The hospitals that buy our trolleys keep telling us that their porters spend the day walking supplies to the wards. I want a robot that fetches a covered cart on its own, tows it to the ward, leaves it there and goes back for the next. You design both robot and cart. We'd sell them from our hospital catalogue, 150 sets a year, and a set should cost us under €15,000 to build. We're a sheet-metal and tube-welding shop: no single tool over €3,000, and two people do the final assembly.

The cart carries six standard 400 × 300 mm supply boxes, up to 200 mm high, 95 kg in all and spread evenly. Porters will push it by hand too, so keep it under 50 kg empty. Left on a 5% ramp with a full load, it has to stay put. Robot and cart together must pass a 1,000 mm doorway and be no longer than 900 mm, so that a porter still fits in the lift with them. Speed is 1.2 m/s. It must start on a 5% ramp fully loaded and cross 10 mm sills. I need 8 hours towing a full cart, or 15 hours running without one.

It works indoors on dry floors, among patients, and people will spill coffee on it. It has to stop for people whichever way it drives, to ISO 3691-4, with a stop button in reach at either end. The charging dock already exists: two sprung contacts push up from below with about 20 N each, 68 mm between centres, and touch at 37 mm above the floor, 29 V and 20 A.

The designer's answer:

**What the ramp asks of two tyres**

I budget 81 kg for the robot and 40 kg for the cart; with 95 kg of boxes that is 216 kg. Adding up the pieces comes out some 15 kg higher, so I size the drive for 231 kg. Starting on 5%, with 3.5% assumed for castors at rest, takes 231 × 9.81 × 0.085 = 193 N.

The other cases are a parked full cart, which pulls 135 × 9.81 × 0.05 = 66 N downhill, and a 100 N hand on the console. For the coupling I take both wheels at peak torque, 2 × 26 N·m / 0.1 m = 520 N, though the tyres would slip first.

**Under the cart, not ahead of it**

| Choice | Option | At the brief's limits | Result |
|---|---|---|---|
| Robot's place | Ahead of the cart | 776 mm robot + 502 mm rack = 1,278 mm | Too long |
| | Under the cart | 781 mm from rear scanner to hand lever | Chosen |
| Drive wheels | Fixed to the chassis | One castor pair on a 10 mm sill lifts the axle 10 × 258/487 = 5.3 mm, and the tyres with it | No drive |
| | Each on its own spring | Loses 5.3 × 3.66 = 19 N of 250 N | Chosen |
| Gearmotors | Both in line across the robot | 2 × 211 = 422 mm, with 248 mm between the carriers | Don't fit |
| | One ahead of the axle, one behind | Each crosses the centre line | Chosen |
| Cart's cover | 1 mm steel panels | 3.3 m² weigh 26 kg; cart about 62 kg | Too heavy |
| | Coated fabric | About 4 kg | Chosen |

The robot's post and console stand outside the cart's near side, where a porter reaches them. The cart keeps its own castors, so on a level floor its load doesn't rest on the robot.

**Drive units**

A spring of 3 mm wire, pressed from 122 to 74 mm, gives 3.66 × 48 = 176 N. With the unit's own 74 N, each tyre carries 250 N. At a friction of 0.6 the pair pulls 300 N; with one wheel 15 mm down in a hollow, 2 × 0.6 × 195 = 234 N. Both exceed 193 N.

| Axis | Needs | Has |
|---|---|---|
| Each drive wheel | 193/2 × 0.1 = 9.7 N·m | 0.64 × 24 × 0.9 = 13.8 N·m rated, 26 peak |
| Wheel speed | 115 rpm for 1.2 m/s | 3,000/24 = 125 rpm |
| Latch lift | 53 mm of spring × 2.93 = 155 N | 200 N rated, 15 mm/s |

The 24:1 comes from an 8:1 planetary gearbox and a 24 to 72 tooth belt. The hub runs on two 6004 bearings on a fixed 20 mm axle, so the gearbox carries no wheel load. With the wheel 15 mm up, the tyre's 305 N gives 305 × 56/785 = 22 N/mm² at the axle's step. An upright rail guides each unit, so driving and braking don't change the tyre's load. Both sides use the same unit, turned half round.

**Finding and holding the cart**

A tapered plate on the robot's deck enters between two guide bars under the cart. There is 81 mm of play each side at first entry and 1 mm at home, so the robot can steer before the bars take over. A 20 mm pin then rises 30 mm into a slot in the cart's plate. If the slot isn't over it yet, the pin waits on its spring. At 520 N the pin bends its bronze guide with 520 × 42/2,127 = 10 N/mm².

A hook on the cart would also hold, but the rising pin does a second job: it lifts a lever that frees the cart's brakes. The cart needs no power, and a cart without a robot is braked. Two near castors carry sprung shoes, each pressed on its tread with about 68 N. At a friction of 0.6 they hold 2 × 41 = 82 N against 66 N. A hand lever on the push bar frees them while it is squeezed.

**Seeing people at both ends**

The nose scanner looks out through a 26 mm slot about 195 mm above the floor. The cart's far legs rake back 170 mm towards their feet, out of most of its view. A second scanner on the post looks backwards at about 700 mm. Stop buttons are on the console's face, on its top and, twice, on the nose. The nose's two are 359 mm up, 241 short of what ISO 13850 asks, so a person ahead of a robot without a cart has the one on the console's top: 1,355 mm up and about 620 behind the bumper, a reach to be tested.

The post is 63.5 × 5 mm tube. A 100 N push at the handles, 902 mm above its foot, bends it about 0.9 mm.

**Pieces for a shop without press tools**

| Pieces | Material | Process and what it asks |
|---|---|---|
| Chassis plates | S235, 2 to 8 mm | Laser, folds, welding; threads tapped in jigs |
| Covers, console, deck | 5052, mainly 2 mm | Laser, brake, rolling; facets and one shallow arc, no double curves |
| Top plate | 5052, 5 mm | Laser; cover bands welded on |
| Wheel carriers | S355, 12 mm | Laser; axle seat and gearbox slots milled |
| Hubs, rims | 6061 | Turned; both bearing seats are one bore |
| Tyres | NBR | Moulded onto the rim |
| Stub axles, latch pin | C45 | Turned; pin hardened and ground |
| Coupling plate, charging block | Acetal | Milled from sheet |
| Cart frame | S235 tube, mainly 32 × 1.5 | Bent hoops, coped crossbars, welded |
| Shelves | DC01, 1.5 mm | Laser; lips on the long edges turn in, away from hands |
| Cart cover | Coated fabric | Cut and sewn, with a zipped door |
| Light discs | Acrylic | Vacuum formed |

A mould for covers of this size would break the tool limit, so they are folded. Motors, gearboxes, rails, castors, scanners, computer and battery are bought.

**Energy and leads**

Towing needs 8 × 180 = 1,440 Wh, and running alone 15 × 110 = 1,650 Wh. The 25.6 V, 72 Ah pack gives 1,659 Wh down to its last tenth. Both mean powers are estimates.

Motor leads have slack at the moving carriers and pass the floor through grommets. Console leads run inside the post. The cart's brake cables are lined and never bend tighter than 50 mm. A foam strip under the deck's rim, pressed from 4 to 2.5 mm, and a grommet round the pin's guide keep spills off the latch.

**Assembly and service**

1. Weld the chassis, then screw on the drive units, built on the bench.
2. Fit castors, guards, charging contacts and electronics.
3. Bolt on the post and lower the top plate over it.
4. Fit latch, deck, coupling plate, rear scanner and console.
5. Slide in the battery and close the covers.
6. Build the cart separately and dock it.

The 19 kg battery comes out behind the near cover after four plugs and four clamp screws. With a flat battery, ten turns of a 4 mm key through a plugged hole in the deck lower the latch pin.

**Check against the brief**

| Target | Verdict |
|---|---|
| Fetches and leaves carts on its own | Not shown: the driving and docking software has to be written and tried on a ward |
| Six boxes, 400 × 300 × 200 | Met: shelves 658 × 430, 410 between lips; 227 mm gap to reach the bottom shelf |
| 95 kg | To be tested, 311 N on each shelf |
| Cart under 50 kg | Met by estimate, 40 to 45 kg; to be weighed |
| Full cart stays on 5% | To be tested; 82 N against 66 N |
| 1,000 mm doorway | Met: 831 mm, or 944 with castors turned across |
| 900 mm length | Met: 781 mm, or 820 with castors swung out |
| 1.2 m/s | Met by calculation; post first only 0.3 m/s |
| Loaded start on 5% | Met by calculation on dry floors |
| 10 mm sills | To be tested, rolling only |
| 8 h and 15 h | To be tested; 9.2 and 15.1 h calculated |
| Spills | To be tested |
| ISO 3691-4 | Missed post first: the rear scanner looks over the standard's 400 mm high test body; the rest to be tested |
| Stop buttons at both ends | Missed at the nose: its two are only 359 mm up, and ISO 13850 asks at least 600 |
| Dock contacts | Met in place: 68 mm apart, 37 mm high; 20 A runs in 6 mm² leads, and the contacts' heating is to be tested |
| Tools to €3,000, two assemblers | Not costed: the tyre's mould and the light disc's form need quotes; two people's work needs a timed trial build |
| €15,000 | Not costed; the parts list has to be priced for 150 sets a year. Folded covers, one drive unit for both sides and a cart with no electrics but a stop button, which isn't in the model yet, serve it |

Of the three points below, the first two stay open; the third is a trade-off I accept:

- From rest, sills over about 3 mm may stop it: at 4 mm one pair of the cart's castors alone asks 282 N of the 300 N. After a stop at a sill the controller backs the robot off and takes a run, whose length the sill test has to give. The test must include a stop with the cart's near castors at the sill, where the drive wheels, already across, leave little room to back off. If the run falls short there, the cart needs larger castors or the drive tyres more spring load.
- On a wet floor with a friction of 0.3 the pull halves to 150 N, too little for the loaded ramp. The hospitals have yet to tell us whether their ramps are ever wet; if so, the tyres need a rubber with more grip, or more load.
- Boxes for the bottom shelf must be lifted over 136 mm of cover.

**Blind to low obstacles behind, easily tipped, stops at knee height**

These three I don't accept, and each holds up the release. Of their cures, the model that follows has only the stop button on the console's top.

- The rear scanner misses low obstacles, so driving post first is held to 0.3 m/s. It must move down to a slot in the near cover, no higher than the nose's; the battery then needs a way out past it.
- A sideways push of roughly 100 N at the console could tip an uncoupled robot; to be tested. It needs a shorter post and low ballast, both worked out for a person leaning on the console; ballast costs running time and asks more pull on the ramp, and the 15 h have none to spare, so the battery and the springs' load on the tyres must grow with it.
- With a cart on, its cover stands between the nose's end and the console, so the push bar needs a stop button, wired to the robot through contacts at the coupling. These have to be worked out, with a way to tell a pressed button from an absent cart; the button's reach is to be tested.

design.py (build123d, millimetres) builds the pieces and their assembly, and ends with product, the parts list, where each made piece names the folder of its shop programs. Its other words: bodies: what moves as one, the first standing still; joins: how the copies of a body hold; joints: a tree, each at 0 in the pose drawn; stops: copies that meet at the end of a range; couples: gears, screws, belts and cables; followers: pushed along until they touch; rolls: how it runs on the floor; springs: their two ends; cables: drawn only; order: each copy with the way it comes from, and how far; show: about six seconds of the product at work; along: threaded on before the wire is fixed; carries: the load of its use; yearly: how many are made in a year; spec: the ratings, loads, sizes and flows of such a product; drives: what moves each axis; tools: tool points with their payload; tolerances: datums, sizes and fits that matter, by piece. Part 1 of 6:

FILE: design.py
"""Hospital cart-towing robot with its covered cart. The post end looks to -y, the nose to +y; the drive axle lies at y = 0."""

import functools
import math

from build123d import *


# ---- Covers
BODY_HALF, BODY_TOP, SKIRT_Z, SEAM_Z, SEAM_GAP = 240, 383, 50, 335, 1
COVER_T, COVER_BEND = 2, 3
EDGE_BREAK = 0.3  # on both sides of the cut edges that a hand meets
END_RADIUS, END_SLOPE = 520, 12.5  # the shallow arc of each end
CREASE, CORNER, SHOULDER = (128, 335), (191, 298), (BODY_HALF, 190)  # where the facets meet, as (x, distance from the axle)
END_APEX = CREASE[1] + CREASE[0] * math.tan(math.radians(END_SLOPE))
END_CENTRE = END_APEX - END_RADIUS / math.cos(math.radians(END_SLOPE))
POST_Y, POST_W, POST_T, POST_TOP = 161, 52, 4, 372
COVER_SCREW_Z, COVER_SCREW_STEP, BAND_SCREW_Z = (125, 315), 14, 358
SLOT_SCREW_Z = (168, 222)  # the nose's two covers take a screw more on each side of the scanner's slot
NOTCH_HALF, NOTCH_TOP_HALF, NOTCH_H = 98, 89, 20
SCAN_SLOT_Z, SCAN_SLOT_H = 195, 26
SONAR_X, SONAR_Z, SONAR_D = (-88.5, -29.5, 29.5, 88.5), 359, 18
BEZEL_L, BEZEL_H, BEZEL_T, SONAR_FACE = 224, 36, 1, 21
STOP_HOLE, BUTTON_HOLE = 22.3, 16.2
DISC_Z, DISC_D, DISC_RIM, DISC_RISE, DISC_T = 205, 230, 9, 14, 2
LIGHT_BOARD_D, LIGHT_SOCKET_HOLE, LIGHT_SCREW_R, LIGHT_LIFT, STANDOFF_D = 110, 16, 30, 3, 4.2
TOP_T = 5
DECK_HALF, DECK_Y, DECK_TOP = 205, 243, 425
DECK_SCREW_X, DECK_SCREW_Z, CLEAT, CLEAT_H = 166, 396, 20, 25
WEDGE_HALF, WEDGE_T, WEDGE_TAIL = 130, 15, -208
WEDGE_KNEE, WEDGE_KNEE_HALF, WEDGE_NOSE, WEDGE_NOSE_HALF = 80, 100, 170, 50  # the flanks taper 6 degrees, so the side play closes only at home
RAMP_L, RAMP_DROP = 30, 9  # the wedge's nose runs under a cart that stands low
WEDGE_SCREWS, PILLAR_D = [(s * x, y) for x, y in ((105, -195), (92, -65), (85, 15), (50, 120)) for s in (-1, 1)], 20
# The cart sensor stands at the wedge's tail: the cart's plate reaches it only after the laser's target has passed the latch pin
CART_SENSOR, CART_SENSOR_D, DOCK_LASER, CAMERA_AT, NOSE_BEACON = (62, -170), 18, (0, 212), (0, 318), (-100, 310)
GASKET_T, DECK_GAP, PANE, PANE_T, GUIDE_SEAL_HOLE, KEY_HOLE = 4, 2.5, (62, 26), 3, 36, 12  # what keeps spills out of the deck

# ---- Chassis
FLOOR_Z, FLOOR_T = 110, 6
FLOOR_TOP = FLOOR_Z + FLOOR_T
FRAME_X, FRAME_T, FRAME_FOOT, FRAME_REACH, FRAME_FLANGE = 96, 4, 208, 330, 30
FRAME_IN, FRAME_TOP, FRAME_END_TOP = FRAME_X - FRAME_T, BODY_TOP - TOP_T, 338
TOP_SCREW_X, TOP_SCREW_Y = FRAME_X + 18, (-220, 0, 220)
# Switchgear and controls hang outside the side frames, where a driver reaches them with only the covers off; places are those on the right frame
UNIT_Y, UNIT_Z, UNIT_PITCH = (-112, 58, 116, 226, 288), 276, 80
DRIVER_Y, DRIVER_Z, DRIVER_PITCH = -264, 284, 112
CLIP_Y, CLIP_Z, CLIP_BORE, CLIP_EYE = (-175, 0, 175), 350, 25, 21  # the harness runs through these
ISOLATOR_UP, ISOLATOR_HOLE = 24, 22.3  # the breaker's shaft reaches a handle in the left cover
WALL_Y, WALL_TOP = 196, 332
BEAM_Z, BEAM_T, BEAM_BACK = 330, 8, 67
SKID_HALF, SKID_Y, SKID_Z, SKID_T, SKID_FLANGE = 100, 128, 30, 3, 28  # a guard ahead of the motors and one behind
SKID_SCREWS = [(x, SKID_Y + 18) for x in (-60, 60)]
ARCH_X, ARCH_HALF, ARCH_KNEE, ARCH_CROWN, ARCH_TOP, ARCH_T, ARCH_FLANGE = (168, 232), 121, 165, 55, 220, 1.5, 22  # a guard over each tyre
ARCH_SCREWS = [(x, s * (ARCH_HALF + 13)) for x in (182, 218) for s in (-1, 1)]
MOTOR_LEAD_HOLE, CHARGE_LEAD_HOLE, NOSE_LEAD_HOLE = (138, -150), (118, -304), (0, 217)  # all outside the battery's track
BATTERY_W, BATTERY_L, BATTERY_H, BATTERY_PAD, BATTERY_PEG_X, BATTERY_PEG_Z = 176, 340, 184, 3, 60, 80
BATTERY_FACE, BATTERY_PLUG_Z = WALL_Y - BATTERY_PAD - BATTERY_L, 74
CLAMP_W, CLAMP_T, CLAMP_Z, CLAMP_SCREW_X, CLAMP_LUG, CLAMP_LUG_T = 40, 3, 30, 24, 24, 8
CLAMP_LUG_X = FRAME_X + CLAMP_LUG / 2
TRAY_Z, TRAY_T, TRAY_END = FLOOR_TOP + BATTERY_H + 2.5, 2, -120  # the post's leads lie on this roof over the battery's track
WEIGHT_AT, WEIGHT_W, WEIGHT_L, WEIGHT_THREAD = (158, 232), 60, 105, 16  # 3 kg on each side of the nose, against the post and the cart's pull
WEIGHT_SCREWS = [(10, y) for y in (-35, 35)]
COMPUTER_Z, COMPUTER_HOLES = 285, [(x, y) for x in (-32, 32) for y in (-80, 80)]
BOARD_AT, BOARD_W, BOARD_L, BOARD_T, BOARD_LIFT = (257, 288), 90, 140, 1.6, 10
BOARD_HOLES = [(sx * (BOARD_W / 2 - 5), sy * (BOARD_L / 2 - 5)) for sx in (-1, 1) for sy in (-1, 0, 1)]
# Centres of the control board's sockets, and the light board's
BOARD_SOCKETS = {name: (side * 38, y) for side, row in (
    (1, {"latch pin": -55, "upper limit": -43.5, "lower limit": -32, "cart": -20.5, "right light": -9.5, "supply": 13, "relay": 29, "latch": 45}),
    (-1, {"sonar 1": -52, "sonar 2": -39, "sonar 3": -26, "sonar 4": -13, "left light": 13, "console": 29, "computer": 45})) for name, y in row.items()}
LIGHT_SOCKET = (0, 24)
BUMPER_Z, BUMPER_H, BUMPER_T, BUMPER_LEAD_X = 80, 28, 16, 45
SAFETY_Y, SAFETY_HOLES, LOW_LASER_Y, LOW_LASER_HOLES = 284, [(x, y) for x in (-32, 32) for y in (-44, -12)], 304, [(-31, 0), (31, 0)]

# ---- Charging contacts under the post end
FUNNEL_HALF, FUNNEL_Y, FUNNEL_DEEP, FUNNEL_Z, FUNNEL_T = 86, -334, 58, 50, 3
FUNNEL_SCREWS = [(x, FUNNEL_Y + 16) for x in (-62, 62)]
FUNNEL_CLIPS = [(x, 63) for x in (-78, 78)]
BLOCK_T, BLOCK_SCREWS = 12, [(-76, 0), (76, 0)]
STRIP_X, STRIP_L, STRIP_W, STRIP_T, STRIP_SCREW_STEP = 34, 56, 24, 4, 16
TERMINAL_D, TERMINAL_HEAD, TERMINAL_HEAD_T = 8, 12, 3
BLOCK_Y = FUNNEL_Y + FUNNEL_DEEP / 2

# ---- Castors: wheel, tread, height, trail, swivel head
BASE_CASTOR = dict(wheel=75, tread=32, height=FLOOR_Z, trail=30, head=50)
CART_CASTOR = dict(wheel=100, tread=34, height=146, trail=36, head=60)
BASE_CASTORS = [(146, -229), (-146, -229), (112, 258), (-112, 258)]
CASTOR_PLATE, CASTOR_PLATE_T, CASTOR_PITCH, CASTOR_NECK, CASTOR_STEM = 72, 2.5, 58, 14, 10


def belt_centres(pitch, teeth, first, second):
    """Distance between the axes of two pulleys under an endless toothed belt."""
    r1, r2, centres = first * pitch / math.tau, second * pitch / math.tau, pitch * teeth / 4
    for _ in range(40):
        lean = math.asin((r1 - r2) / centres)
        centres = (pitch * teeth - r1 * (math.pi + 2 * lean) - r2 * (math.pi - 2 * lean)) / (2 * math.cos(lean))
    return centres


# ---- Drive unit; the right one is given, the left one is the same turned half round
WHEEL_D, WHEEL_W, TRACK = 200, 50, 400
AXLE_Z, WHEEL_X = WHEEL_D / 2, (TRACK - WHEEL_W) / 2
DRIVE_BELT = dict(pitch=5, teeth=90, first=72, second=24, width=25)  # HTD 5M
GEARBOX_RATIO, WHEEL_TRAVEL = 8, 15
# Each wheel rides on an upright rail and a spring of its own, so that driving, braking and a bump under the other wheel don't change its load; size 15 profile rail
SLIDE_L, SLIDE_Z, SLIDE_H, SLIDE_PITCH, SLIDE_SINK, RUNNER_STEP, RUNNER_PITCH = 170, 212, 28, 60, 5.3, 35, 26
CARRIER_X, CARRIER_T, MOTOR_DROP = FRAME_X + SLIDE_H, 12, 37
CARRIER_MID, MOTOR_Z, RUNNER_Z = CARRIER_X + CARRIER_T / 2, AXLE_Z - MOTOR_DROP, (SLIDE_Z - RUNNER_STEP, SLIDE_Z + RUNNER_STEP)
SLIDE_HOLES = [(k * SLIDE_PITCH, 0) for k in (-1, 0, 1)]
MOTOR_Y = math.sqrt(belt_centres(5, 90, 72, 24) ** 2 - MOTOR_DROP**2)
DRIVE_BELT_TILT = -math.degrees(math.atan2(MOTOR_DROP, MOTOR_Y))
GEARBOX_PILOT, GEARBOX_PCD, GEARBOX_L, MOTOR_PCD, MOTOR_L, BRAKE_L, ENCODER_L, BELT_TAKE_UP = 40, 52, 81, 70, 80, 30, 20, 4
TAIL_END, TAIL_LOW, TAIL_TOP, SPRING_Y, BUFFER_Y, BUFFER_H = -118, 46, 61, -60, -100, 15
AXLE_SEAT = 25
HUB_X, HUB_L, HUB_D, HUB_FLANGE, HUB_FLANGE_D, HUB_PCD, HUB_LIP = 138, 76, 56, (30, 42), 92, 74, 3
HUB_BEARING = (20, 42, 12)  # 6004
BEARING_X = (HUB_X + 6, HUB_X + HUB_L - HUB_LIP - HUB_BEARING[2])
BELT_X, RIM_D, RIM_WALL, RIM_WEB = 154.5, 170, 5, (5, 15)
SEAT_FLANGE, SEAT_L = 4, 10
SUSPENSION_SPRING = dict(wire=3, outer=32, active_coils=9, free_length=122, fitted_length=74)  # 176 N as fitted, 250 N on the wheel with the unit's weight
SPRING_Z = AXLE_Z + TAIL_TOP + SEAT_FLANGE
SPRING_TOP = SPRING_Z + SUSPENSION_SPRING["fitted_length"]
BRACKET_T, BRACKET_W, BRACKET_Z = 5, 36, (SPRING_TOP + 16, AXLE_Z + TAIL_TOP + WHEEL_TRAVEL + BUFFER_H)  # over the spring, over the buffer

# ---- Latch; heights are those of the raised pin
LATCH_STROKE, LATCH_LEAD, LATCH_PIN_D, LATCH_TIP, LATCH_PIN_L, LATCH_TAIL_D = 30, 3, 20, 468, 54, 10
LATCH_BELT = dict(pitch=3, teeth=140, first=24, second=24, width=9)  # HTD 3M; so long that the motor stands between the post and the cart, where a key reaches its shaft
LATCH_SCREW_Y, ROD_Y, ROD_D = -45, -83, 12
LATCH_MOTOR_Y = LATCH_SCREW_Y - belt_centres(3, 140, 24, 24)
LATCH_MOTOR_ROOM = (-26, 26, LATCH_MOTOR_Y - 22, LATCH_MOTOR_Y + 22)
LATCH_HALF, LATCH_ENDS, LATCH_T, LATCH_WEB = 28, (-240, 50), 16, 4
LATCH_TOP = BODY_TOP + LATCH_T
LATCH_BOLTS = [(x, y) for x in (-17, 17) for y in (-180, 40)]
GUIDE_D, GUIDE_L, GUIDE_FLANGE, GUIDE_PCD = 30, 55, 5, 40
LATCH_SPRING = dict(wire=2, outer=19, active_coils=11, free_length=86, fitted_length=58)  # 82 N as fitted; the cart's brake lever asks 45 and the wiper 20
LATCH_GIVE, LATCH_NECK_D = 25, 14  # the pin yields so far against its spring until the slot is over it
YOKE_T, YOKE_HALF, NUT_D, NUT_STEP, RETAINER_PCD, SWITCH_SCREW_STEP = 12, 22, 22, 15.5, 30, 10
YOKE_TOP = LATCH_TIP - LATCH_PIN_L - LATCH_SPRING["fitted_length"]
SWITCH_T, SWITCH_Y, SWITCH_GAP, SWITCH_LEAD = 3, -34, 1, 1.5  # each switch sees the yoke's edge SWITCH_LEAD before its stop
SWITCH_Z = (YOKE_TOP - SWITCH_LEAD, YOKE_TOP - YOKE_T - LATCH_STROKE + SWITCH_LEAD)
FLAG_T = 5  # a third switch sees the flag on the pin's own tail: together with the cart sensor it tells that the pin stands in the cart's slot
FLAG_Z = YOKE_TOP - YOKE_T - FLAG_T
HOOD_HOLES = [CART_SENSOR, (0, DOCK_LASER[1] - 47)]

# ---- Post and its scanner unit
MAST_Y, MAST_D, MAST_WALL, MAST_TOP = -285, 63.5, 5, 1151
MAST_PLAY, COLLAR_D, COLLAR_H = 1, 72, 6  # the play is for paint and the tube's scatter
FOOT_W, FOOT_T, FOOT_PITCH, FOOT_HOLE = 110, 10, 82, 40
HEAD_LIP, HEAD_L, HEAD_PCD, HEAD_HOLE = 3, 15, 43, 26
MAST_Z = BEAM_Z + FOOT_T
UNIT_HALF, UNIT_T, UNIT_BACK, UNIT_BOTTOM, CUP_Z, CUP_TOP, ROOF_Z = 49, 3, 38, 578, 637, 685, 723
SCANNER_Y, SADDLE_T, SADDLE_Z, SADDLE_SCREW_Y, SCANNER_HOLES = -73, 12, (585, 661), 20, [(-22, 0), (22, 0)]
REST_ANGLE, LEAD_ANGLE, LEAD_Z, GUARD_D, GUARD_L, CHEEK_Y = 33, -52, 615, 4, 58, -40
CHEEK_SCREW_Y = -28

# ---- Console
CONSOLE_HALF, CONSOLE_T, CONSOLE_FRONT, CONSOLE_BACK = 180, 2, -335, -225
CONSOLE_HEM, CONSOLE_CREASE, CONSOLE_TOP, CONSOLE_LEAN = 1157, 1204, 1324, 26
CONSOLE_BROW = CONSOLE_FRONT + (CONSOLE_TOP - CONSOLE_CREASE) * math.tan(math.radians(CONSOLE_LEAN))
CONSOLE_SCREW_X, CONSOLE_SCREW_Z = (-160, 0, 160), (1165, 1308)  # front row, back row
SCREEN_W, SCREEN_H, SCREEN_UP = 166, 100, 65  # places on the leaning face are (x, distance up from the crease)
SCREEN_STUDS = [(x, SCREEN_UP + s) for x in (-92, 92) for s in (-32, 32)]
STOP_AT, KEY_AT, PILOTS = (-142, 102), (-134, 54), [(99, 114), (134, 9)]  # the lower lamp shows that the cart is latched
BUTTONS = {"Latch button": (-134, 26), "Brake release button": (134, 104), "On button": (134, 78), "Off button": (134, 52), "Unlatch button": (134, 26)}
TOP_ROW_Y, BEACON_X, TOP_STOP_X, AERIAL_X, AERIAL_L = -250, 80, -110, 160, 108  # the stop on top is for people at the nose of a robot without a cart
HANDLE_D, HANDLE_SPAN, HANDLE_OUT, HANDLE_BEND, HANDLE_Y, HANDLE_Z = 8, 102, 29, 12, -262, 1242
STIFFENER_T, STIFFENER_HALF, STIFFENER_Y = 5, 168, (-325, -232)
RADIO_AT, PANEL_IO_AT = (-105, 1185), (105, 1185)  # on the back wall

# ---- Cart
TUBE_D, TUBE_WALL, LEG_X, LEG_Y, BAR_Z = 32, 1.5, 347, (-190, 280), 464
TUBE_R, CART_MID, CART_SPAN = TUBE_D / 2, sum(LEG_Y) / 2, LEG_Y[1] - LEG_Y[0]
HOOP_TOP, HOOP_BEND, COPE = 1670, 105, 7  # COPE: a coped tube ends so far short of the other's axis
RAIL, RAIL_WALL, RAIL_Z, RAIL_NEAR = 35, 2, CART_CASTOR["height"], -218
RAIL_TOP, SIDE_RAIL = RAIL_Z + RAIL, 30
BOSS_D, BOSS_H, BOSS_ROOF, BOSS_Y = 42, 36, 5, (-198, 325)
CART_CASTORS = [(s * x, y) for x, y in ((LEG_X + (RAIL + BOSS_D) / 2, BOSS_Y[0]), (LEG_X, BOSS_Y[1])) for s in (1, -1)]
STRUT_Y = (60, 230)  # foot and head of the raked far legs
STRUT_RISE = BAR_Z - SIDE_RAIL / 2 - RAIL_TOP
STRUT_D, STRUT_WALL, STRUT_RAKE = 28, 2.5, math.degrees(math.atan2(STRUT_Y[1] - STRUT_Y[0], STRUT_RISE))
LEG_PLATE_W, LEG_PLATE_Z, LEG_PLATE_T, LEG_PLATE_IN, LEG_SCREW_Z = 80, (200, 361), 2, 3, (212, 352)
BOWDEN_Y, BOWDEN_BEND, RELEASE_X, RELEASE_SLANT = -150, 50, 157, 43  # the hand release's cable passes the near crossbar on a slant
CRUSH_D, CRUSH_WALL = 10, 1.5  # sleeves in the crossbars
CART_PLATE_T, CART_PLATE_HALF, GUIDE_BAR_T, GUIDE_BAR_W, GUIDE_PLAY = 4, 151, 12, 20, 1
CART_PLATE_Z, CART_BOLT_X = BAR_Z - TUBE_R - CART_PLATE_T, CART_PLATE_HALF - GUIDE_BAR_W / 2
LATCH_SLOT, TARGET_HALF, TARGET_Y = (40, LATCH_PIN_D + 4), 35, (-185, -40)
# The latch pin lifts the brake lever's nose 23, and the lever draws both brake wires 6.5: the first 2.5 are slack, left for the treads' wear.
# A towed cart can so rise 11 off the robot before a shoe touches its wheel
LEVER_Y, LEVER_Z, LEVER_T, LEVER_SWING, LEVER_WASHER, LEVER_LUG_T = 70, 458, 8, 18.5, 1.6, 8
WIRE_AT, WIRE_X, WIRE_BAR_D, HAND_ARM, LEVER_BACK, LEVER_HEEL = (4, 20), 15, 8, 33, -4, 12  # places on the lever are (y, z) from its pivot
LEVER_SPRING = dict(wire=0.9, outer=11.3, active_coils=8, free_length=38, fitted_length=18)  # returns lever, wire and hand lever: 15 N lifted, 7 N at rest
WIRE_LEVEL, HAND_LEVEL, ANCHOR_W, ANCHOR_T, ADJUSTER_L, ADJUSTER_OUT = LEVER_Z + WIRE_AT[1], LEVER_Z + HAND_ARM, 16, 6, 20, 9  # the wires can be set 4 each way
ANCHOR_Y = (26, LEVER_Y + LEVER_HEEL + LEVER_SPRING["fitted_length"] + ANCHOR_T)  # the anchors' outer faces
BRAKE_SPRING = dict(wire=1.1, outer=9.6, active_coils=7, free_length=26.5, fitted_length=13)  # 47 N lifted, 33 N with the shoe on
BRAKE_LIFT, BRAKE_PIN_D, BRAKE_PIN_L, SHOE_PLAY = 4, 6, 66, 0.4  # the lifted pin stands clear of the shoe, which swivels under it
BRAKE_COLLAR = RAIL_Z + BOSS_H - BOSS_ROOF - BRAKE_SPRING["fitted_length"]
# The bottom shelf stays clear of the brake lever when it sags under a full load
SHELF_Z, TIE_Z, SHELF_T, SHELF_LIP, SHELF_RETURN, BEARER, BEARER_T = (515, 880, 1260), 1550, 1.5, 25, 10, 20, 2
SHELF_HALF, SHELF_DEEP, SHELF_SCREW_X, SHELF_SCREW_Y = LEG_X - TUBE_R - 2, 430, LEG_X - TUBE_R - 12, 175
# The push bar is welded to the far hoop below the cover's hem and stands clear of it, so the cover lifts off with no tool
PUSH_D, PUSH_WALL, PUSH_Y, PUSH_Z, PUSH_BEND, GUSSET_T, GUSSET_Z = 22, 2, LEG_Y[1] + 70, 900, 50, 4, (448, 515)
HAND_LEVER_X, HAND_WIRE_DROP, HAND_CASING_D, CASING_TIE_Z = 200, 46, 4, (580, 760)
CASING_X = LEG_X - (PUSH_D + HAND_CASING_D) / 2
CLOTH_T, HEM_Z, SIDE_HEM_Z, PIPING_D, BINDING = 1, 490, 523, 7, 10
CLOTH_HALF, CLOTH_TOP, CLOTH_BEND = LEG_X + TUBE_R + CLOTH_T, HOOP_TOP + TUBE_R + CLOTH_T, HOOP_BEND + TUBE_R + CLOTH_T
DOOR_HALF, DOOR_Z, DOOR_LAP, DOOR_CORNER = 306, (636, 1654), 15, 34
ZIP_TAPE, ZIP_CHAIN, ZIP_W, ZIP_T = 12, 6, 38, 2  # the zip's tapes and chain, and the flap over them
# The door hangs in folds: (x, z) of both ends of each, its half width, and how far it stands out
FOLDS = [((-260, 1640), (-140, 1340), 34, 15), ((260, 1640), (140, 1340), 34, 15), ((-110, 1500), (130, 1500), 24, 4), ((-280, 1390), (-220, 1190), 26, 16),
         ((-220, 1190), (-215, 980), 26, 24), ((-215, 980), (-240, 700), 30, 22), ((-210, 980), (-130, 770), 34, 24), ((-130, 770), (-40, 750), 36, 20),
         ((-110, 1200), (-50, 950), 28, 22), ((110, 1200), (40, 930), 28, 22), ((200, 1280), (110, 850), 22, 26), ((110, 850), (30, 800), 22, 22),
         ((250, 1280), (215, 1010), 22, 20), ((215, 1010), (80, 690), 24, 26), ((280, 910), (235, 740), 24, 16)]
DOOR_SAG = 20

# ---- ISO fasteners by thread size
PITCH = {3: 0.5, 4: 0.7, 5: 0.8, 6: 1, 8: 1.25, 12: 1.75}
CLEAR = {3: 3.4, 4: 4.5, 5: 5.5, 6: 6.6, 8: 9}
CAP_HEAD, BUTTON_HEAD = {3: 5.5, 4: 7, 5: 8.5, 6: 10, 8: 13}, {3: 5.7, 4: 7.6, 5: 9.5, 6: 10.5, 8: 14}
HEX_KEY = {3: 2, 4: 2.5, 5: 3, 6: 4, 8: 5}
NUT = {3: (5.5, 2.4), 4: (7, 3.2), 5: (8, 4.7), 6: (10, 5.2)}
LOCK_COLLAR = {4: (6.6, 5.6, 5), 5: (7.5, 6.4, 6.2)}  # diameters, and the lock nut's whole height
CLINCH = {4: (5.4, 7.9, 2), 5: (6.4, 8.7, 2), 6: (8.7, 11, 4)}  # shank, body, height

X, Y, Z = Vector(1, 0, 0), Vector(0, 1, 0), Vector(0, 0, 1)
ABOVE, CUT = (Align.CENTER, Align.CENTER, Align.MIN), Mode.SUBTRACT


# ======== Features and sketches that many pieces share
def spot(at, way=Z, across=None):
    """The place whose z points along way."""
    return Location(Plane(at, x_dir=across or (X if abs(Vector(way).X) < 0.9 else Y), z_dir=way))


def circle_of(diameter, count, start=45):
    return [(diameter / 2 * math.cos(a), diameter / 2 * math.sin(a)) for a in (math.radians(start + 360 * k / count) for k in range(count))]


def square_of(pitch, centre=(0, 0)):
    return [(centre[0] + sx * pitch / 2, centre[1] + sy * pitch / 2) for sx in (-1, 1) for sy in (-1, 1)]


def shifted(points, by):
    return [(x + by[0], y + by[1]) for x, y in points]


def and_turned(points):
    return [*points, *[(-x, -y) for x, y in points]]


def pair(centre, pitch):
    return shifted([(-pitch / 2, 0), (pitch / 2, 0)], centre)


def rounds(d, z0, z1, points=((0, 0),), plane=Plane.XY, mode=Mode.ADD):
    """Cylinders on the part in hand, from z0 to z1 above the points of a plane."""
    add([Solid.make_cylinder(d / 2, z1 - z0, Plane(plane.from_local_coords((x, y, z0)), plane.x_dir, plane.z_dir)) for x, y in points], mode=mode)


def holes(d, points=((0, 0),), plane=Plane.XY, z0=-40, z1=40):
    rounds(d, z0, z1, points, plane, CUT)


def countersinks(size, points, z, plane=Plane.XY):
    """Seats for ISO 10642 heads in the face at z."""
    add([Solid.make_cone(0, 1.12 * size, 1.12 * size, Plane(plane.from_local_coords((x, y, z - 1.12 * size)), plane.x_dir, plane.z_dir)) for x, y in points], mode=CUT)


def block(x0, x1, y0, y1, z0, z1, mode=Mode.ADD):
    add(Solid.make_box(x1 - x0, y1 - y0, z1 - z0, Plane((x0, y0, z0))), mode=mode)


def rounded_path(points, radii, closed=False):
    """Lines through the points, with an arc of each radius at the corners."""
    p = [Vector(*q) for q in points]
    corners = range(len(p)) if closed else range(1, len(p) - 1)
    stations = [] if closed else [(p[0], None, p[0])]
    for k, r in zip(corners, radii):
        back, on = (p[k - 1] - p[k]).normalized(), (p[(k + 1) % len(p)] - p[k]).normalized()
        half = math.radians(back.get_angle(on)) / 2
        run = r / math.tan(half)
        stations.append((p[k] + back * run, p[k] + (back + on).normalized() * (r / math.sin(half) - r) if r else None, p[k] + on * run))
    stations.append((stations[0][0], None, None) if closed else (p[-1], None, None))
    edges = []
    for (start, middle, end), following in zip(stations, stations[1:]):
        if middle is not None:
            edges.append(Edge.make_three_point_arc(start, middle, end))
        if (following[0] - end).length > 1e-6:
            edges.append(Edge.make_line(end, following[0]))
    return edges


def upright(face):
    return face if face.normal_at().Z > 0 else -face


def outline(points, radius=0):
    """A flat face; a point's third number is its own corner radius."""
    return upright(Face(Wire(rounded_path([q[:2] for q in points], [q[2] if len(q) > 2 else radius for q in points], closed=True))))


def panel(x0, x1, y0, y1, radius=0):
    return outline([(x0, y0), (x1, y0), (x1, y1), (x0, y1)], radius)


def slot(centre, length, width):
    return panel(centre[0] - length / 2, centre[0] + length / 2, centre[1] - width / 2, centre[1] + width / 2, min(length, width) / 2)


def symmetric(half):
    """The right half of an outline, bottom to top, with its mirror image."""
    return [*half, *[(-q[0], *q[1:]) for q in reversed(half) if q[0]]]


def folded(points, t, radius):
    """Section of bent sheet: one skin runs through the points and the metal lies to their left; radii are inside ones."""
    p = [Vector(*q[:2]) for q in points]
    lefts = [Z.cross(b - a).normalized() for a, b in zip(p, p[1:])]
    inner = [q[2] if len(q) > 2 else radius for q in points[1:-1]]
    turns_left = [a.cross(b).Z > 0 for a, b in zip(lefts, lefts[1:])]
    other = [p[0] + lefts[0] * t, *(q + (a + b) * (t / (1 + a.dot(b))) for q, a, b in zip(p[1:], lefts, lefts[1:])), p[-1] + lefts[-1] * t]
    skins = rounded_path(p, [r + t * left for r, left in zip(inner, turns_left)]) + rounded_path(other, [r + t * (not left) for r, left in zip(inner, turns_left)])
    return upright(Face(Wire([*skins, Edge.make_line(p[0], other[0]), Edge.make_line(p[-1], other[-1])])))


def slab(face, z0, z1, plane=Plane.XY, mode=Mode.ADD):
    """Extrudes a flat face from z0 to z1 above a plane."""
    extrude(plane.offset(z0) * face, amount=z1 - z0, dir=plane.z_dir, mode=mode)


def break_edges(sheet, t, size, covered=lambda edge: False):
    """Breaks the cut edges of the sheet in hand on both sides; a size of 0 leaves them as the laser cuts them."""
    normals = {}
    for face in sheet.faces():
        for edge in face.edges():
            normals.setdefault(edge, []).append(face.normal_at(edge @ 0.5))
    across = lambda edge: edge.geom_type != GeomType.CIRCLE and edge.length < 1.2 * t
    if size:
        chamfer([edge for edge, sides in normals.items() if sides[0].dot(sides[-1]) < 0.5 and not across(edge) and not covered(edge)], size)


def section(profile):
    """Half section of a round piece from (diameter, z) points, to revolve about z."""
    return Plane.XZ * outline([(q[0] / 2, *q[1:]) for q in profile])


def hexagon(across_flats):
    return outline(circle_of(across_flats / math.cos(math.pi / 6), 6, 0))


SIDE_VIEW = Plane.YZ  # points are (y, z), heights run along x
END_VIEW = Plane.XZ  # points are (x, z), heights run along -y
FACE_PLANE = Plane((0, CONSOLE_FRONT, CONSOLE_CREASE), X, (0, -math.cos(math.radians(CONSOLE_LEAN)), math.sin(math.radians(CONSOLE_LEAN))))


def end_line(reach):
    """Plan of the near end's outer skin, from y = -reach on the left round to the right."""
    right = [(CREASE[0], -CREASE[1]), (CORNER[0], -CORNER[1]), (SHOULDER[0], -SHOULDER[1]), (BODY_HALF, -reach)]
    return [*[(-x, y) for x, y in reversed(right)], (0, -END_APEX, END_RADIUS - COVER_T), *right]


def on_end(x, z, lift=0):
    """The plane that touches the near end's arc at x, looking outward."""
    way = Vector(x, -math.sqrt(END_RADIUS**2 - x**2), 0) / END_RADIUS
    return Plane(Vector(0, -END_CENTRE, z) + way * (END_RADIUS + lift), Z.cross(way), way)


def on_facet(side, z):
    """The middle of the near end's facet next to the arc, looking outward."""
    inner, outer = (Vector(side * x, -y, z) for x, y in (CREASE, CORNER))
    along = (outer - inner).normalized() * side
    return Plane((inner + outer) / 2, along, along.cross(Z))


def on_mast(angle, z):
    """The plane that touches the post, so many degrees from its front, in the post's own coordinates."""
    way = Vector(math.sin(math.radians(angle)), -math.cos(math.radians(angle)), 0)
    return Plane(way * (MAST_D / 2) + Z * z, Z.cross(way), way)


# ======== Chassis: a steel weldment
FLOOR_HOLES = [*and_turned([MOTOR_LEAD_HOLE]), *pair((0, CHARGE_LEAD_HOLE[1]), 2 * CHARGE_LEAD_HOLE[0]), NOSE_LEAD_HOLE]
WEIGHT_BOLTS = [(s * x, y) for s in (1, -1) for x, y in shifted(WEIGHT_SCREWS, WEIGHT_AT)]


def make_floor_plate():
    edge = BODY_HALF - COVER_T - POST_T
    right = [(50, -342), (124, -329), (186, -293), (edge, -POST_Y - POST_W / 2, 0), (edge, -110), (166, -110), (166, -66), (FRAME_X + 3, -66), (FRAME_X + 3, 120),
             (edge, 120), (edge, POST_Y + POST_W / 2, 0), (186, 293), (124, 329), (50, 342)]
    with BuildPart() as plate:
        slab(outline([*right, *[(-q[0], -q[1], *q[2:]) for q in right]], 6), 0, FLOOR_T)
        holes(6, [q for at in BASE_CASTORS for q in square_of(CASTOR_PITCH, at)])
        holes(6, and_turned([(CARRIER_MID, BUFFER_Y)]))
        holes(5, FUNNEL_SCREWS)
        holes(CLEAR[8], WEIGHT_BOLTS)
        holes(4, [*and_turned(SKID_SCREWS + ARCH_SCREWS), *shifted(LOW_LASER_HOLES, (0, LOW_LASER_Y))])
        holes(CLEAR[5], shifted(SAFETY_HOLES, (0, SAFETY_Y)))
        holes(30, FLOOR_HOLES)
    return plate.part


def make_side_frame():
    """Its outer face lies on x = 0; heights are those above the floor. The cut-back ends clear the scanner's fan. It has the holes of both sides' units."""
    shoulder, span = FRAME_TOP - 12, TOP_SCREW_Y[-1] + 20
    with BuildPart() as frame:
        slab(outline(symmetric([(FRAME_FOOT, FLOOR_TOP, 0), (FRAME_FOOT, 216), (FRAME_REACH, 226), (FRAME_REACH, FRAME_END_TOP), (span, FRAME_END_TOP), (span, shoulder, 0)]), 8), -FRAME_T, 0, SIDE_VIEW)
        slab(folded([(FRAME_FLANGE, FRAME_TOP), (-FRAME_T, FRAME_TOP), (-FRAME_T, shoulder)], FRAME_T, FRAME_T), -span, span, END_VIEW)
        for y in (-90, 90):  # cable ways
            slab(slot((y, CLIP_Z - 4), 120, 26), -10, 10, SIDE_VIEW, CUT)
        holes(4, [*[(y, UNIT_Z + s * UNIT_PITCH / 2) for y in UNIT_Y for s in (-1, 1)], *pair((DRIVER_Y, DRIVER_Z), DRIVER_PITCH),
                  *[(0, SLIDE_Z + z) for z, y in SLIDE_HOLES], *[(y, CLIP_Z - CLIP_EYE) for y in CLIP_Y]], SIDE_VIEW, -5, 5)
        holes(3, shifted([(y, z) for z, y in BOARD_HOLES], BOARD_AT), SIDE_VIEW, -5, 5)
        holes(CLINCH[6][0], [(TOP_SCREW_X - FRAME_X, y) for y in TOP_SCREW_Y], z0=shoulder, z1=FRAME_TOP)
    return frame.part


def make_bulkhead():
    """The battery's end wall; the computer hangs on its other face, behind the nose cover. Heights are those above the floor."""
    with BuildPart() as bulkhead:
        slab(panel(-FRAME_IN, FRAME_IN, FLOOR_TOP, WALL_TOP), 0, FRAME_T)
        holes(11, pair((0, FLOOR_TOP + BATTERY_PEG_Z), 2 * BATTERY_PEG_X))
        holes(4, [(x, COMPUTER_Z + z) for z, x in COMPUTER_HOLES])
    return bulkhead.part


def latch_motor_notch():
    """Room for the latch's motor, in the post's own coordinates."""
    slab(Pos(0, -MAST_Y) * panel(*LATCH_MOTOR_ROOM[:3], 0, 4), -20, 20, mode=CUT)


def make_mast_beam():
    """Its origin is on the post's axis, in the face that carries the foot."""
    with BuildPart() as beam:
        slab(outline(symmetric([(FOOT_W / 2 + 5, -FOOT_W / 2, 4), (FRAME_IN, -FRAME_REACH - MAST_Y + 4), (FRAME_IN, BEAM_BACK)])), -BEAM_T, 0)
        holes(8, square_of(FOOT_PITCH))
        holes(FOOT_HOLE)
        latch_motor_notch()
    return beam.part


def make_harness_tray():
    with BuildPart() as tray:
        slab(panel(-FRAME_IN, FRAME_IN, -FRAME_REACH, TRAY_END, 3), 0, TRAY_T)
        slab(panel(*LATCH_MOTOR_ROOM, 6), 0, TRAY_T, mode=CUT)
    return tray.part


def make_counterweight():
    with BuildPart() as weight:
        block(-WEIGHT_W / 2, WEIGHT_W / 2, -WEIGHT_L / 2, WEIGHT_L / 2, 0, WEIGHT_W)
        holes(8, WEIGHT_SCREWS, z1=WEIGHT_THREAD)
        holes(8 - PITCH[8], WEIGHT_SCREWS, z1=WEIGHT_THREAD + 4)
    return weight.part


def make_cover_post():
    with BuildPart() as post:
        slab(panel(-POST_W / 2, POST_W / 2, 0, POST_TOP - FLOOR_Z, 2), 0, POST_T)
        holes(4, [(s * COVER_SCREW_STEP, z - FLOOR_Z) for z in COVER_SCREW_Z + SLOT_SCREW_Z for s in (-1, 1)])
        holes(4, [(0, BAND_SCREW_Z - FLOOR_Z)])
    return post.part


def make_spring_bracket():
    with BuildPart() as bracket:
        slab(folded([(0, 32), (0, 0), (CARRIER_MID - FRAME_X + 14, 0)], BRACKET_T, BRACKET_T), -BRACKET_W / 2, BRACKET_W / 2, END_VIEW)
        holes(CLEAR[6], [(CARRIER_MID - FRAME_X, 0)])
    return bracket.part


def make_motor_guard():
    """Meets a sill before the motor does; heights are those above the floor."""
    with BuildPart() as guard:
        slab(folded([(SKID_Y + SKID_FLANGE, FLOOR_Z), (SKID_Y, FLOOR_Z), (SKID_Y, SKID_Z)], SKID_T, SKID_T), -SKID_HALF, SKID_HALF, SIDE_VIEW)
        holes(CLEAR[4], SKID_SCREWS, z0=FLOOR_Z - SKID_T, z1=FLOOR_Z)
    return guard.part


def make_wheel_guard():
    """Keeps the leads off the tyre, and its spray off the switchgear; heights are those above the floor."""
    half = [(ARCH_CROWN, ARCH_TOP), (ARCH_HALF, ARCH_KNEE), (ARCH_HALF, FLOOR_TOP), (ARCH_HALF + ARCH_FLANGE, FLOOR_TOP)]
    with BuildPart() as guard:
        slab(folded([*[(-y, z) for y, z in reversed(half)], *half], ARCH_T, ARCH_T), *ARCH_X, SIDE_VIEW)
        holes(CLEAR[4], ARCH_SCREWS, z0=FLOOR_TOP, z1=FLOOR_TOP + ARCH_T)
    return guard.part


def make_battery_clamp():
    """A hat across the battery's face, its origin on that face; all four screws look out through the door."""
    deep, half = -FRAME_FOOT - BATTERY_FACE, BATTERY_W / 2
    right = [(half, 0), (half, deep), (FRAME_X + CLAMP_LUG, deep)]
    with BuildPart() as clamp:
        slab(folded([*reversed(right), *[(-x, y) for x, y in right]], CLAMP_T, CLAMP_T), -CLAMP_W / 2, CLAMP_W / 2)
        holes(CLEAR[5], pair((0, 0), 2 * CLAMP_SCREW_X) + pair((0, 0), 2 * CLAMP_LUG_X), END_VIEW, 0, CLAMP_T - deep)
    return clamp.part


def make_clamp_lug():
    with BuildPart() as lug:
        slab(panel(-CLAMP_LUG / 2, CLAMP_LUG / 2, -CLAMP_LUG / 2, CLAMP_LUG / 2), -CLAMP_LUG_T, 0)
        holes(5)
    return lug.part


# ======== Charging contacts
def make_charging_bracket():
    """The dark piece under the near end; its origin is the middle of its underside."""
    rise, half = FLOOR_Z - FUNNEL_Z, FUNNEL_DEEP / 2
    with BuildPart() as bracket:
        slab(folded([(-half + 24, rise), (-half, rise), (-half, 0), (half, 0)], FUNNEL_T, FUNNEL_T), -FUNNEL_HALF, FUNNEL_HALF, SIDE_VIEW)
        slab(panel(-62, 62, -12, 12, 6), -1, 5, mode=CUT)  # window for the terminals
        holes(CLINCH[4][0], BLOCK_SCREWS, z0=-1, z1=5)
        holes(CLEAR[5], shifted(FUNNEL_SCREWS, (0, -BLOCK_Y)), z0=rise - 5, z1=rise)
        holes(10, shifted(FUNNEL_SCREWS, (0, -BLOCK_Y)), z0=-1, z1=5)  # the key reaches the screws through these
        holes(CLEAR[4], shifted(FUNNEL_CLIPS, (0, -FUNNEL_Z)), END_VIEW, half - FUNNEL_T, half)
    return bracket.part


STRIP_SCREWS = [(s * STRIP_X + step, 0) for s in (-1, 1) for step in (-STRIP_SCREW_STEP, STRIP_SCREW_STEP)]


def make_charging_block():
    """Drawn with the contact side up."""
    with BuildPart() as insulator:
        slab(panel(-FUNNEL_HALF, FUNNEL_HALF, -FUNNEL_DEEP / 2, FUNNEL_DEEP / 2, 8), 0, BLOCK_T)
        for x in (-STRIP_X, STRIP_X):
            slab(panel(x - STRIP_L / 2 - 0.5, x + STRIP_L / 2 + 0.5, -STRIP_W / 2 - 0.5, STRIP_W / 2 + 0.5, 4.5), BLOCK_T - STRIP_T + 1, BLOCK_T, mode=CUT)
        holes(TERMINAL_D + 0.2, STRIP_SCREWS)
        holes(CLEAR[4], BLOCK_SCREWS)
        countersinks(4, BLOCK_SCREWS, BLOCK_T)
    return insulator.part


def make_charging_strip():
    with BuildPart() as strip:
        slab(panel(-STRIP_L / 2, STRIP_L / 2, -STRIP_W / 2, STRIP_W / 2, 4), 0, STRIP_T)
        holes(CLEAR[4], pair((0, 0), 2 * STRIP_SCREW_STEP))
        countersinks(4, pair((0, 0), 2 * STRIP_SCREW_STEP), STRIP_T)
    return strip.part


TERMINAL_GRIP = BLOCK_T - STRIP_T + 1.2
TERMINAL_L = TERMINAL_GRIP + TERMINAL_HEAD_T
TERMINAL_OUTSIDE = [(TERMINAL_D - 0.6, 0), (TERMINAL_D, 0.3), (TERMINAL_D, TERMINAL_GRIP), (TERMINAL_HEAD, TERMINAL_GRIP), (TERMINAL_HEAD, TERMINAL_L)]


def make_terminal_post():
    """Leads the current from the strip to the lug."""
    with BuildPart() as post:
        revolve(section([(CLEAR[4], 0), *TERMINAL_OUTSIDE, (CLEAR[4], TERMINAL_L)]), Axis.Z)
    return post.part


# ======== Drive unit
MOTOR_AT, GEARBOX_THREADS = (MOTOR_Y, -MOTOR_DROP), circle_of(GEARBOX_PCD, 4, 45 + DRIVE_BELT_TILT)  # clocked so that the belt covers none
GEARBOX_HOLES = shifted(GEARBOX_THREADS, MOTOR_AT)
RUNNER_SCREWS = [q for z in RUNNER_Z for q in square_of(RUNNER_PITCH, (0, z - AXLE_Z))]
PRESS = 0.05  # a pressed seat is so much larger than its bore


def take_up_slot(at, width):
    return Pos(*at) * Rot(0, 0, DRIVE_BELT_TILT) * slot((0, 0), width + BELT_TAKE_UP, width)


def make_wheel_carrier():
    """Its origin is on the wheel's axis. The gearbox slides in slots to tighten the belt."""
    top, low, nose = RUNNER_Z[1] - AXLE_Z + 22, -MOTOR_DROP - 33, MOTOR_Y + 35
    with BuildPart() as carrier:
        slab(outline([(nose, low), (nose, -18), (96, -2), (22, 30, 20), (22, top, 4), (-22, top, 4), (-22, TAIL_TOP, 6), (TAIL_END, TAIL_TOP, 3), (TAIL_END, TAIL_LOW, 3),
                      (-46, TAIL_LOW, 6), (-46, -16, 16), (62, low)], 12), 0, CARRIER_T)
        holes(AXLE_SEAT)
        holes(CLEAR[4], RUNNER_SCREWS)
        for at, width in ((MOTOR_AT, GEARBOX_PILOT + 0.4), *[(at, CLEAR[5]) for at in GEARBOX_HOLES]):
            slab(take_up_slot(at, width), 0, CARRIER_T, mode=CUT)
        holes(CLEAR[6], [(SPRING_Y, CARRIER_T / 2)], END_VIEW, -TAIL_TOP, -TAIL_LOW)
    return carrier.part


def groove(d, z, width):
    """A circlip's groove round a shaft."""
    revolve(section([(d, z), (d + 6, z), (d + 6, z + width), (d, z + width)]), Axis.Z, mode=CUT)


AXLE_END = BEARING_X[1] + HUB_BEARING[2]  # the axle stops short of this, so that its screw clamps the inner rings and their spacer
AXLE_STEP, AXLE_L, AXLE_THREAD, AXLE_WASHER_T = BEARING_X[0] - CARRIER_X, AXLE_END - CARRIER_X - 1, 22, 4
AXLE_OUTSIDE = [(19, AXLE_L), (20, AXLE_L - 1), (20, AXLE_STEP), (AXLE_SEAT - 1, AXLE_STEP), (AXLE_SEAT + PRESS, AXLE_STEP - 1), (AXLE_SEAT + PRESS, 0), (32, 0), (32, -3)]


def make_stub_axle():
    with BuildPart() as axle:
        revolve(section([(0, AXLE_L), *AXLE_OUTSIDE, (0, -3)]), Axis.Z)
        holes(8, z0=AXLE_L - AXLE_THREAD, z1=AXLE_L)
        holes(8 - PITCH[8], z0=AXLE_L - AXLE_THREAD - 4, z1=AXLE_L)
    return axle.part


HUB_SPIGOT, HUB_MOUTH, HUB_SEAT = HUB_D - 0.05, 36, HUB_BEARING[1] - 0.02  # the outer rings turn under load, so they sit tight, as in N7
HUB_GROOVE = (44.5, BEARING_X[0] - HUB_X - 2.35, 1.85)  # DIN 472 for a 42 bore; 0.5 clear of the ring, which the spacer places
PULLEY_SCREWS, WHEEL_SCREWS = circle_of(HUB_PCD, 4, 0), circle_of(HUB_PCD, 4)

def make_wheel_hub():
    bore = HUB_SEAT
    with BuildPart() as hub:
        revolve(section([(bore + 1, 0), (HUB_SPIGOT - 1, 0), (HUB_SPIGOT, 0.5), (HUB_SPIGOT, HUB_FLANGE[0]), (HUB_FLANGE_D, HUB_FLANGE[0]), (HUB_FLANGE_D, HUB_FLANGE[1]),
                         (HUB_SPIGOT, HUB_FLANGE[1]), (HUB_SPIGOT, HUB_L - 1), (HUB_SPIGOT - 2, HUB_L), (HUB_MOUTH, HUB_L), (HUB_MOUTH, HUB_L - HUB_LIP), (bore, HUB_L - HUB_LIP), (bore, 0.5)]), Axis.Z)
        holes(HUB_GROOVE[0], z0=HUB_GROOVE[1], z1=HUB_GROOVE[1] + HUB_GROOVE[2])
        holes(6, PULLEY_SCREWS + WHEEL_SCREWS, z1=HUB_L)
    return hub.part


SPACER_D, SPACER_BORE, SPACER_L = 26, HUB_BEARING[0] + 0.2, BEARING_X[1] - BEARING_X[0] - HUB_BEARING[2]


def make_bearing_spacer():
    with BuildPart() as spacer:
        rounds(SPACER_D, 0, SPACER_L)
        holes(SPACER_BORE, z1=SPACER_L)
    return spacer.part


def make_wheel_rim():
    inside = RIM_D - 2 * RIM_WALL
    with BuildPart() as rim:
        revolve(section([(inside, 0), (RIM_D, 0), (RIM_D, WHEEL_W), (inside, WHEEL_W), (inside, RIM_WEB[1], 0.4), (HUB_D, RIM_WEB[1]), (HUB_D, RIM_WEB[0] + 0.5),
                         (HUB_D + 1, RIM_WEB[0]), (inside, RIM_WEB[0], 0.4)]), Axis.Z)
        holes(CLEAR[6], WHEEL_SCREWS)
    return rim.part


def make_tyre():
    with BuildPart() as tyre:
        revolve(section([(RIM_D, 0), (WHEEL_D, 0, 7), (WHEEL_D, WHEEL_W, 7), (RIM_D, WHEEL_W)]), Axis.Z)
    return tyre.part


SEAT_OUTSIDE = [(22, SEAT_L), (25, SEAT_L - 3), (25, SEAT_FLANGE), (34, SEAT_FLANGE), (34, 0)]


def make_spring_seat():
    with BuildPart() as seat:
        revolve(section([(6, SEAT_L), *SEAT_OUTSIDE, (6, 0)]), Axis.Z)
    return seat.part


def coil(wire, outer, fitted_length, **rest):
    with BuildPart() as spring:
        rounds(outer, 0, fitted_length)
        holes(outer - 2 * wire, z1=fitted_length)
    return spring.part


def make_suspension_spring():
    return coil(**SUSPENSION_SPRING)


# ======== Covers: folded and rolled aluminium
COVER_H = SEAM_Z - SEAM_GAP / 2 - SKIRT_Z
BAND_Z = SEAM_Z + SEAM_GAP / 2


def side_screw_holes(points):
    holes(CLEAR[4], points, SIDE_VIEW, -BODY_HALF - 1, BODY_HALF + 1)


def end_cover(low, high):
    """The skin of either end between two heights, on the part in hand; its origin is at the height of the hem."""
    slab(folded(end_line(POST_Y + SEAM_GAP / 2), COVER_T, COVER_BEND), low - SKIRT_Z, high - SKIRT_Z)


def end_screw_holes(screws):
    side_screw_holes([(-POST_Y - COVER_SCREW_STEP, z - SKIRT_Z) for z in screws])


def hem_notch():
    notch = lambda f: outline(symmetric([(f * (NOTCH_HALF + 2), -5, 0), (f * NOTCH_TOP_HALF, NOTCH_H, 0)]))
    loft([END_VIEW.offset(END_CENTRE + r) * notch(r / (END_RADIUS - 9)) for r in (END_RADIUS - 30, END_RADIUS + 10)], mode=CUT)


def make_battery_door(edge_break=EDGE_BREAK):
    with BuildPart() as door:
        end_cover(SKIRT_Z, SKIRT_Z + COVER_H)
        hem_notch()
        break_edges(door, COVER_T, edge_break)
        end_screw_holes(COVER_SCREW_Z)
    return door.part


def make_bumper_cover(edge_break=EDGE_BREAK):
    """The safety scanner looks out between this and the nose cover."""
    with BuildPart() as cover:
        end_cover(SKIRT_Z, SCAN_SLOT_Z - SCAN_SLOT_H / 2)
        hem_notch()
        break_edges(cover, COVER_T, edge_break)
        end_screw_holes((COVER_SCREW_Z[0], SLOT_SCREW_Z[0]))
        holes(10, plane=on_end(-BUMPER_LEAD_X, BUMPER_Z + BUMPER_H / 2 - SKIRT_Z), z0=-5, z1=5)
    return cover.part


def make_nose_cover(edge_break=EDGE_BREAK):
    with BuildPart() as cover:
        end_cover(SCAN_SLOT_Z + SCAN_SLOT_H / 2, SKIRT_Z + COVER_H)
        break_edges(cover, COVER_T, edge_break)
        end_screw_holes((SLOT_SCREW_Z[1], COVER_SCREW_Z[1]))
    return cover.part


def band(strip, edge_break):
    slab(folded(end_line(0), COVER_T, COVER_BEND), 0, BODY_TOP - BAND_Z)
    break_edges(strip, COVER_T, edge_break)
    side_screw_holes([(-POST_Y, BAND_SCREW_Z - BAND_Z)])


def make_sonar_band(edge_break=EDGE_BREAK):
    with BuildPart() as strip:
        band(strip, edge_break)
        for x in SONAR_X:
            holes(SONAR_D + 0.5, plane=on_end(x, SONAR_Z - BAND_Z), z0=-5, z1=5)
    return strip.part


def make_nose_band(edge_break=EDGE_BREAK):
    """It carries a stop button at each corner, ahead of the cart"""
    with BuildPart() as strip:
        band(strip, edge_break)
        for side in (-1, 1):
            holes(STOP_HOLE, plane=on_facet(side, SONAR_Z - BAND_Z), z0=-5, z1=5)
    return strip.part


def make_sonar_bezel():
    """Its origin is on the robot's upright axis, at the height of the sonar heads."""
    with BuildPart() as bezel:
        slab(folded([(CREASE[0], -CREASE[1]), (0, -END_APEX), (-CREASE[0], -CREASE[1])], BEZEL_T, END_RADIUS), -BEZEL_H / 2, BEZEL_H / 2)
        slab(slot((0, 0), BEZEL_L, BEZEL_H), 0, 400, END_VIEW, Mode.INTERSECT)
        break_edges(bezel, BEZEL_T, EDGE_BREAK)
        for x in SONAR_X:
            holes(SONAR_D + 0.5, plane=on_end(x, 0), z0=-5, z1=5)
    return bezel.part


LIGHT_SCREWS, ISOLATOR_AT = circle_of(2 * LIGHT_SCREW_R, 3, 270), (UNIT_Y[2], UNIT_Z + ISOLATOR_UP - DISC_Z)


def make_side_cover(edge_break=EDGE_BREAK):
    """Its origin is the middle of the light disc, on the inner face."""
    half = POST_Y - SEAM_GAP / 2
    with BuildPart() as cover:
        slab(panel(-half, half, SKIRT_Z - DISC_Z, SKIRT_Z + COVER_H - DISC_Z, 1), 0, COVER_T)
        break_edges(cover, COVER_T, edge_break)
        holes(CLEAR[4], [(s * (POST_Y - COVER_SCREW_STEP), z - DISC_Z) for s in (-1, 1) for z in COVER_SCREW_Z])
        holes(STANDOFF_D, LIGHT_SCREWS)
        holes(LIGHT_SOCKET_HOLE, [LIGHT_SOCKET])  # the light board's plug is pulled from inside
        holes(ISOLATOR_HOLE, [ISOLATOR_AT])  # the isolator's handle on the left; plugged on the right
    return cover.part


def dome(lift):
    """Half section under the light disc's skin, lift above its underside."""
    radius = ((DISC_D / 2) ** 2 + DISC_RISE**2) / (2 * DISC_RISE)
    knee = radius * math.tan(math.asin(DISC_D / 2 / radius) / 2)
    edge = DISC_D / 2 + DISC_RIM
    skin = rounded_path([(0, DISC_RISE + lift), (knee, DISC_RISE + lift), (DISC_D / 2 + 1, lift), (edge, lift)], [radius * 0.95, 20])
    return Plane.XZ * Face(Wire([*skin, *rounded_path([(edge, lift), (edge, -5), (0, -5), (0, DISC_RISE + lift)], [0, 0])]))


def make_light_disc():
    with BuildPart() as disc:
        revolve(dome(DISC_T), Axis.Z)
        revolve(dome(0), Axis.Z, mode=CUT)
    return disc.part


def make_light_board():
    with BuildPart() as board:
        rounds(LIGHT_BOARD_D, 0, BOARD_T)
        holes(3.2, LIGHT_SCREWS)
    return board.part


def make_control_board():
    with BuildPart() as board:
        slab(panel(-BOARD_W / 2, BOARD_W / 2, -BOARD_L / 2, BOARD_L / 2), 0, BOARD_T)
        holes(3.2, BOARD_HOLES)
    return board.part


TOP_SCREWS = [(s * TOP_SCREW_X, y) for s in (1, -1) for y in TOP_SCREW_Y]
DOCK_LASER_HOLES, CAMERA_HOLES = pair(DOCK_LASER, UNIT_PITCH), pair(CAMERA_AT, UNIT_PITCH)


def make_top_plate():
    near = [(*q[:2], q[2] + COVER_T if len(q) > 2 else COVER_BEND + COVER_T) for q in end_line(0)[1:-1]]
    skin = outline([*near, *[(-x, -y, r) for x, y, r in near]])
    with BuildPart() as plate:
        slab(upright(Face(skin.outer_wire().offset_2d(-COVER_T))), 0, TOP_T)
        holes(MAST_D + MAST_PLAY, [(0, MAST_Y)])
        for window in ((-30, 56, ROD_Y - 22, 26), LATCH_MOTOR_ROOM):  # the latch hangs through these
            slab(panel(*window, 6), 0, TOP_T, mode=CUT)
        holes(CLINCH[6][0], LATCH_BOLTS)
        holes(CLEAR[6], TOP_SCREWS)
        holes(4, DOCK_LASER_HOLES + CAMERA_HOLES)
        holes(BUTTON_HOLE, [CAMERA_AT, NOSE_BEACON])  # under their sealed bases
        holes(30, HOOD_HOLES)  # cable ways
    return plate.part
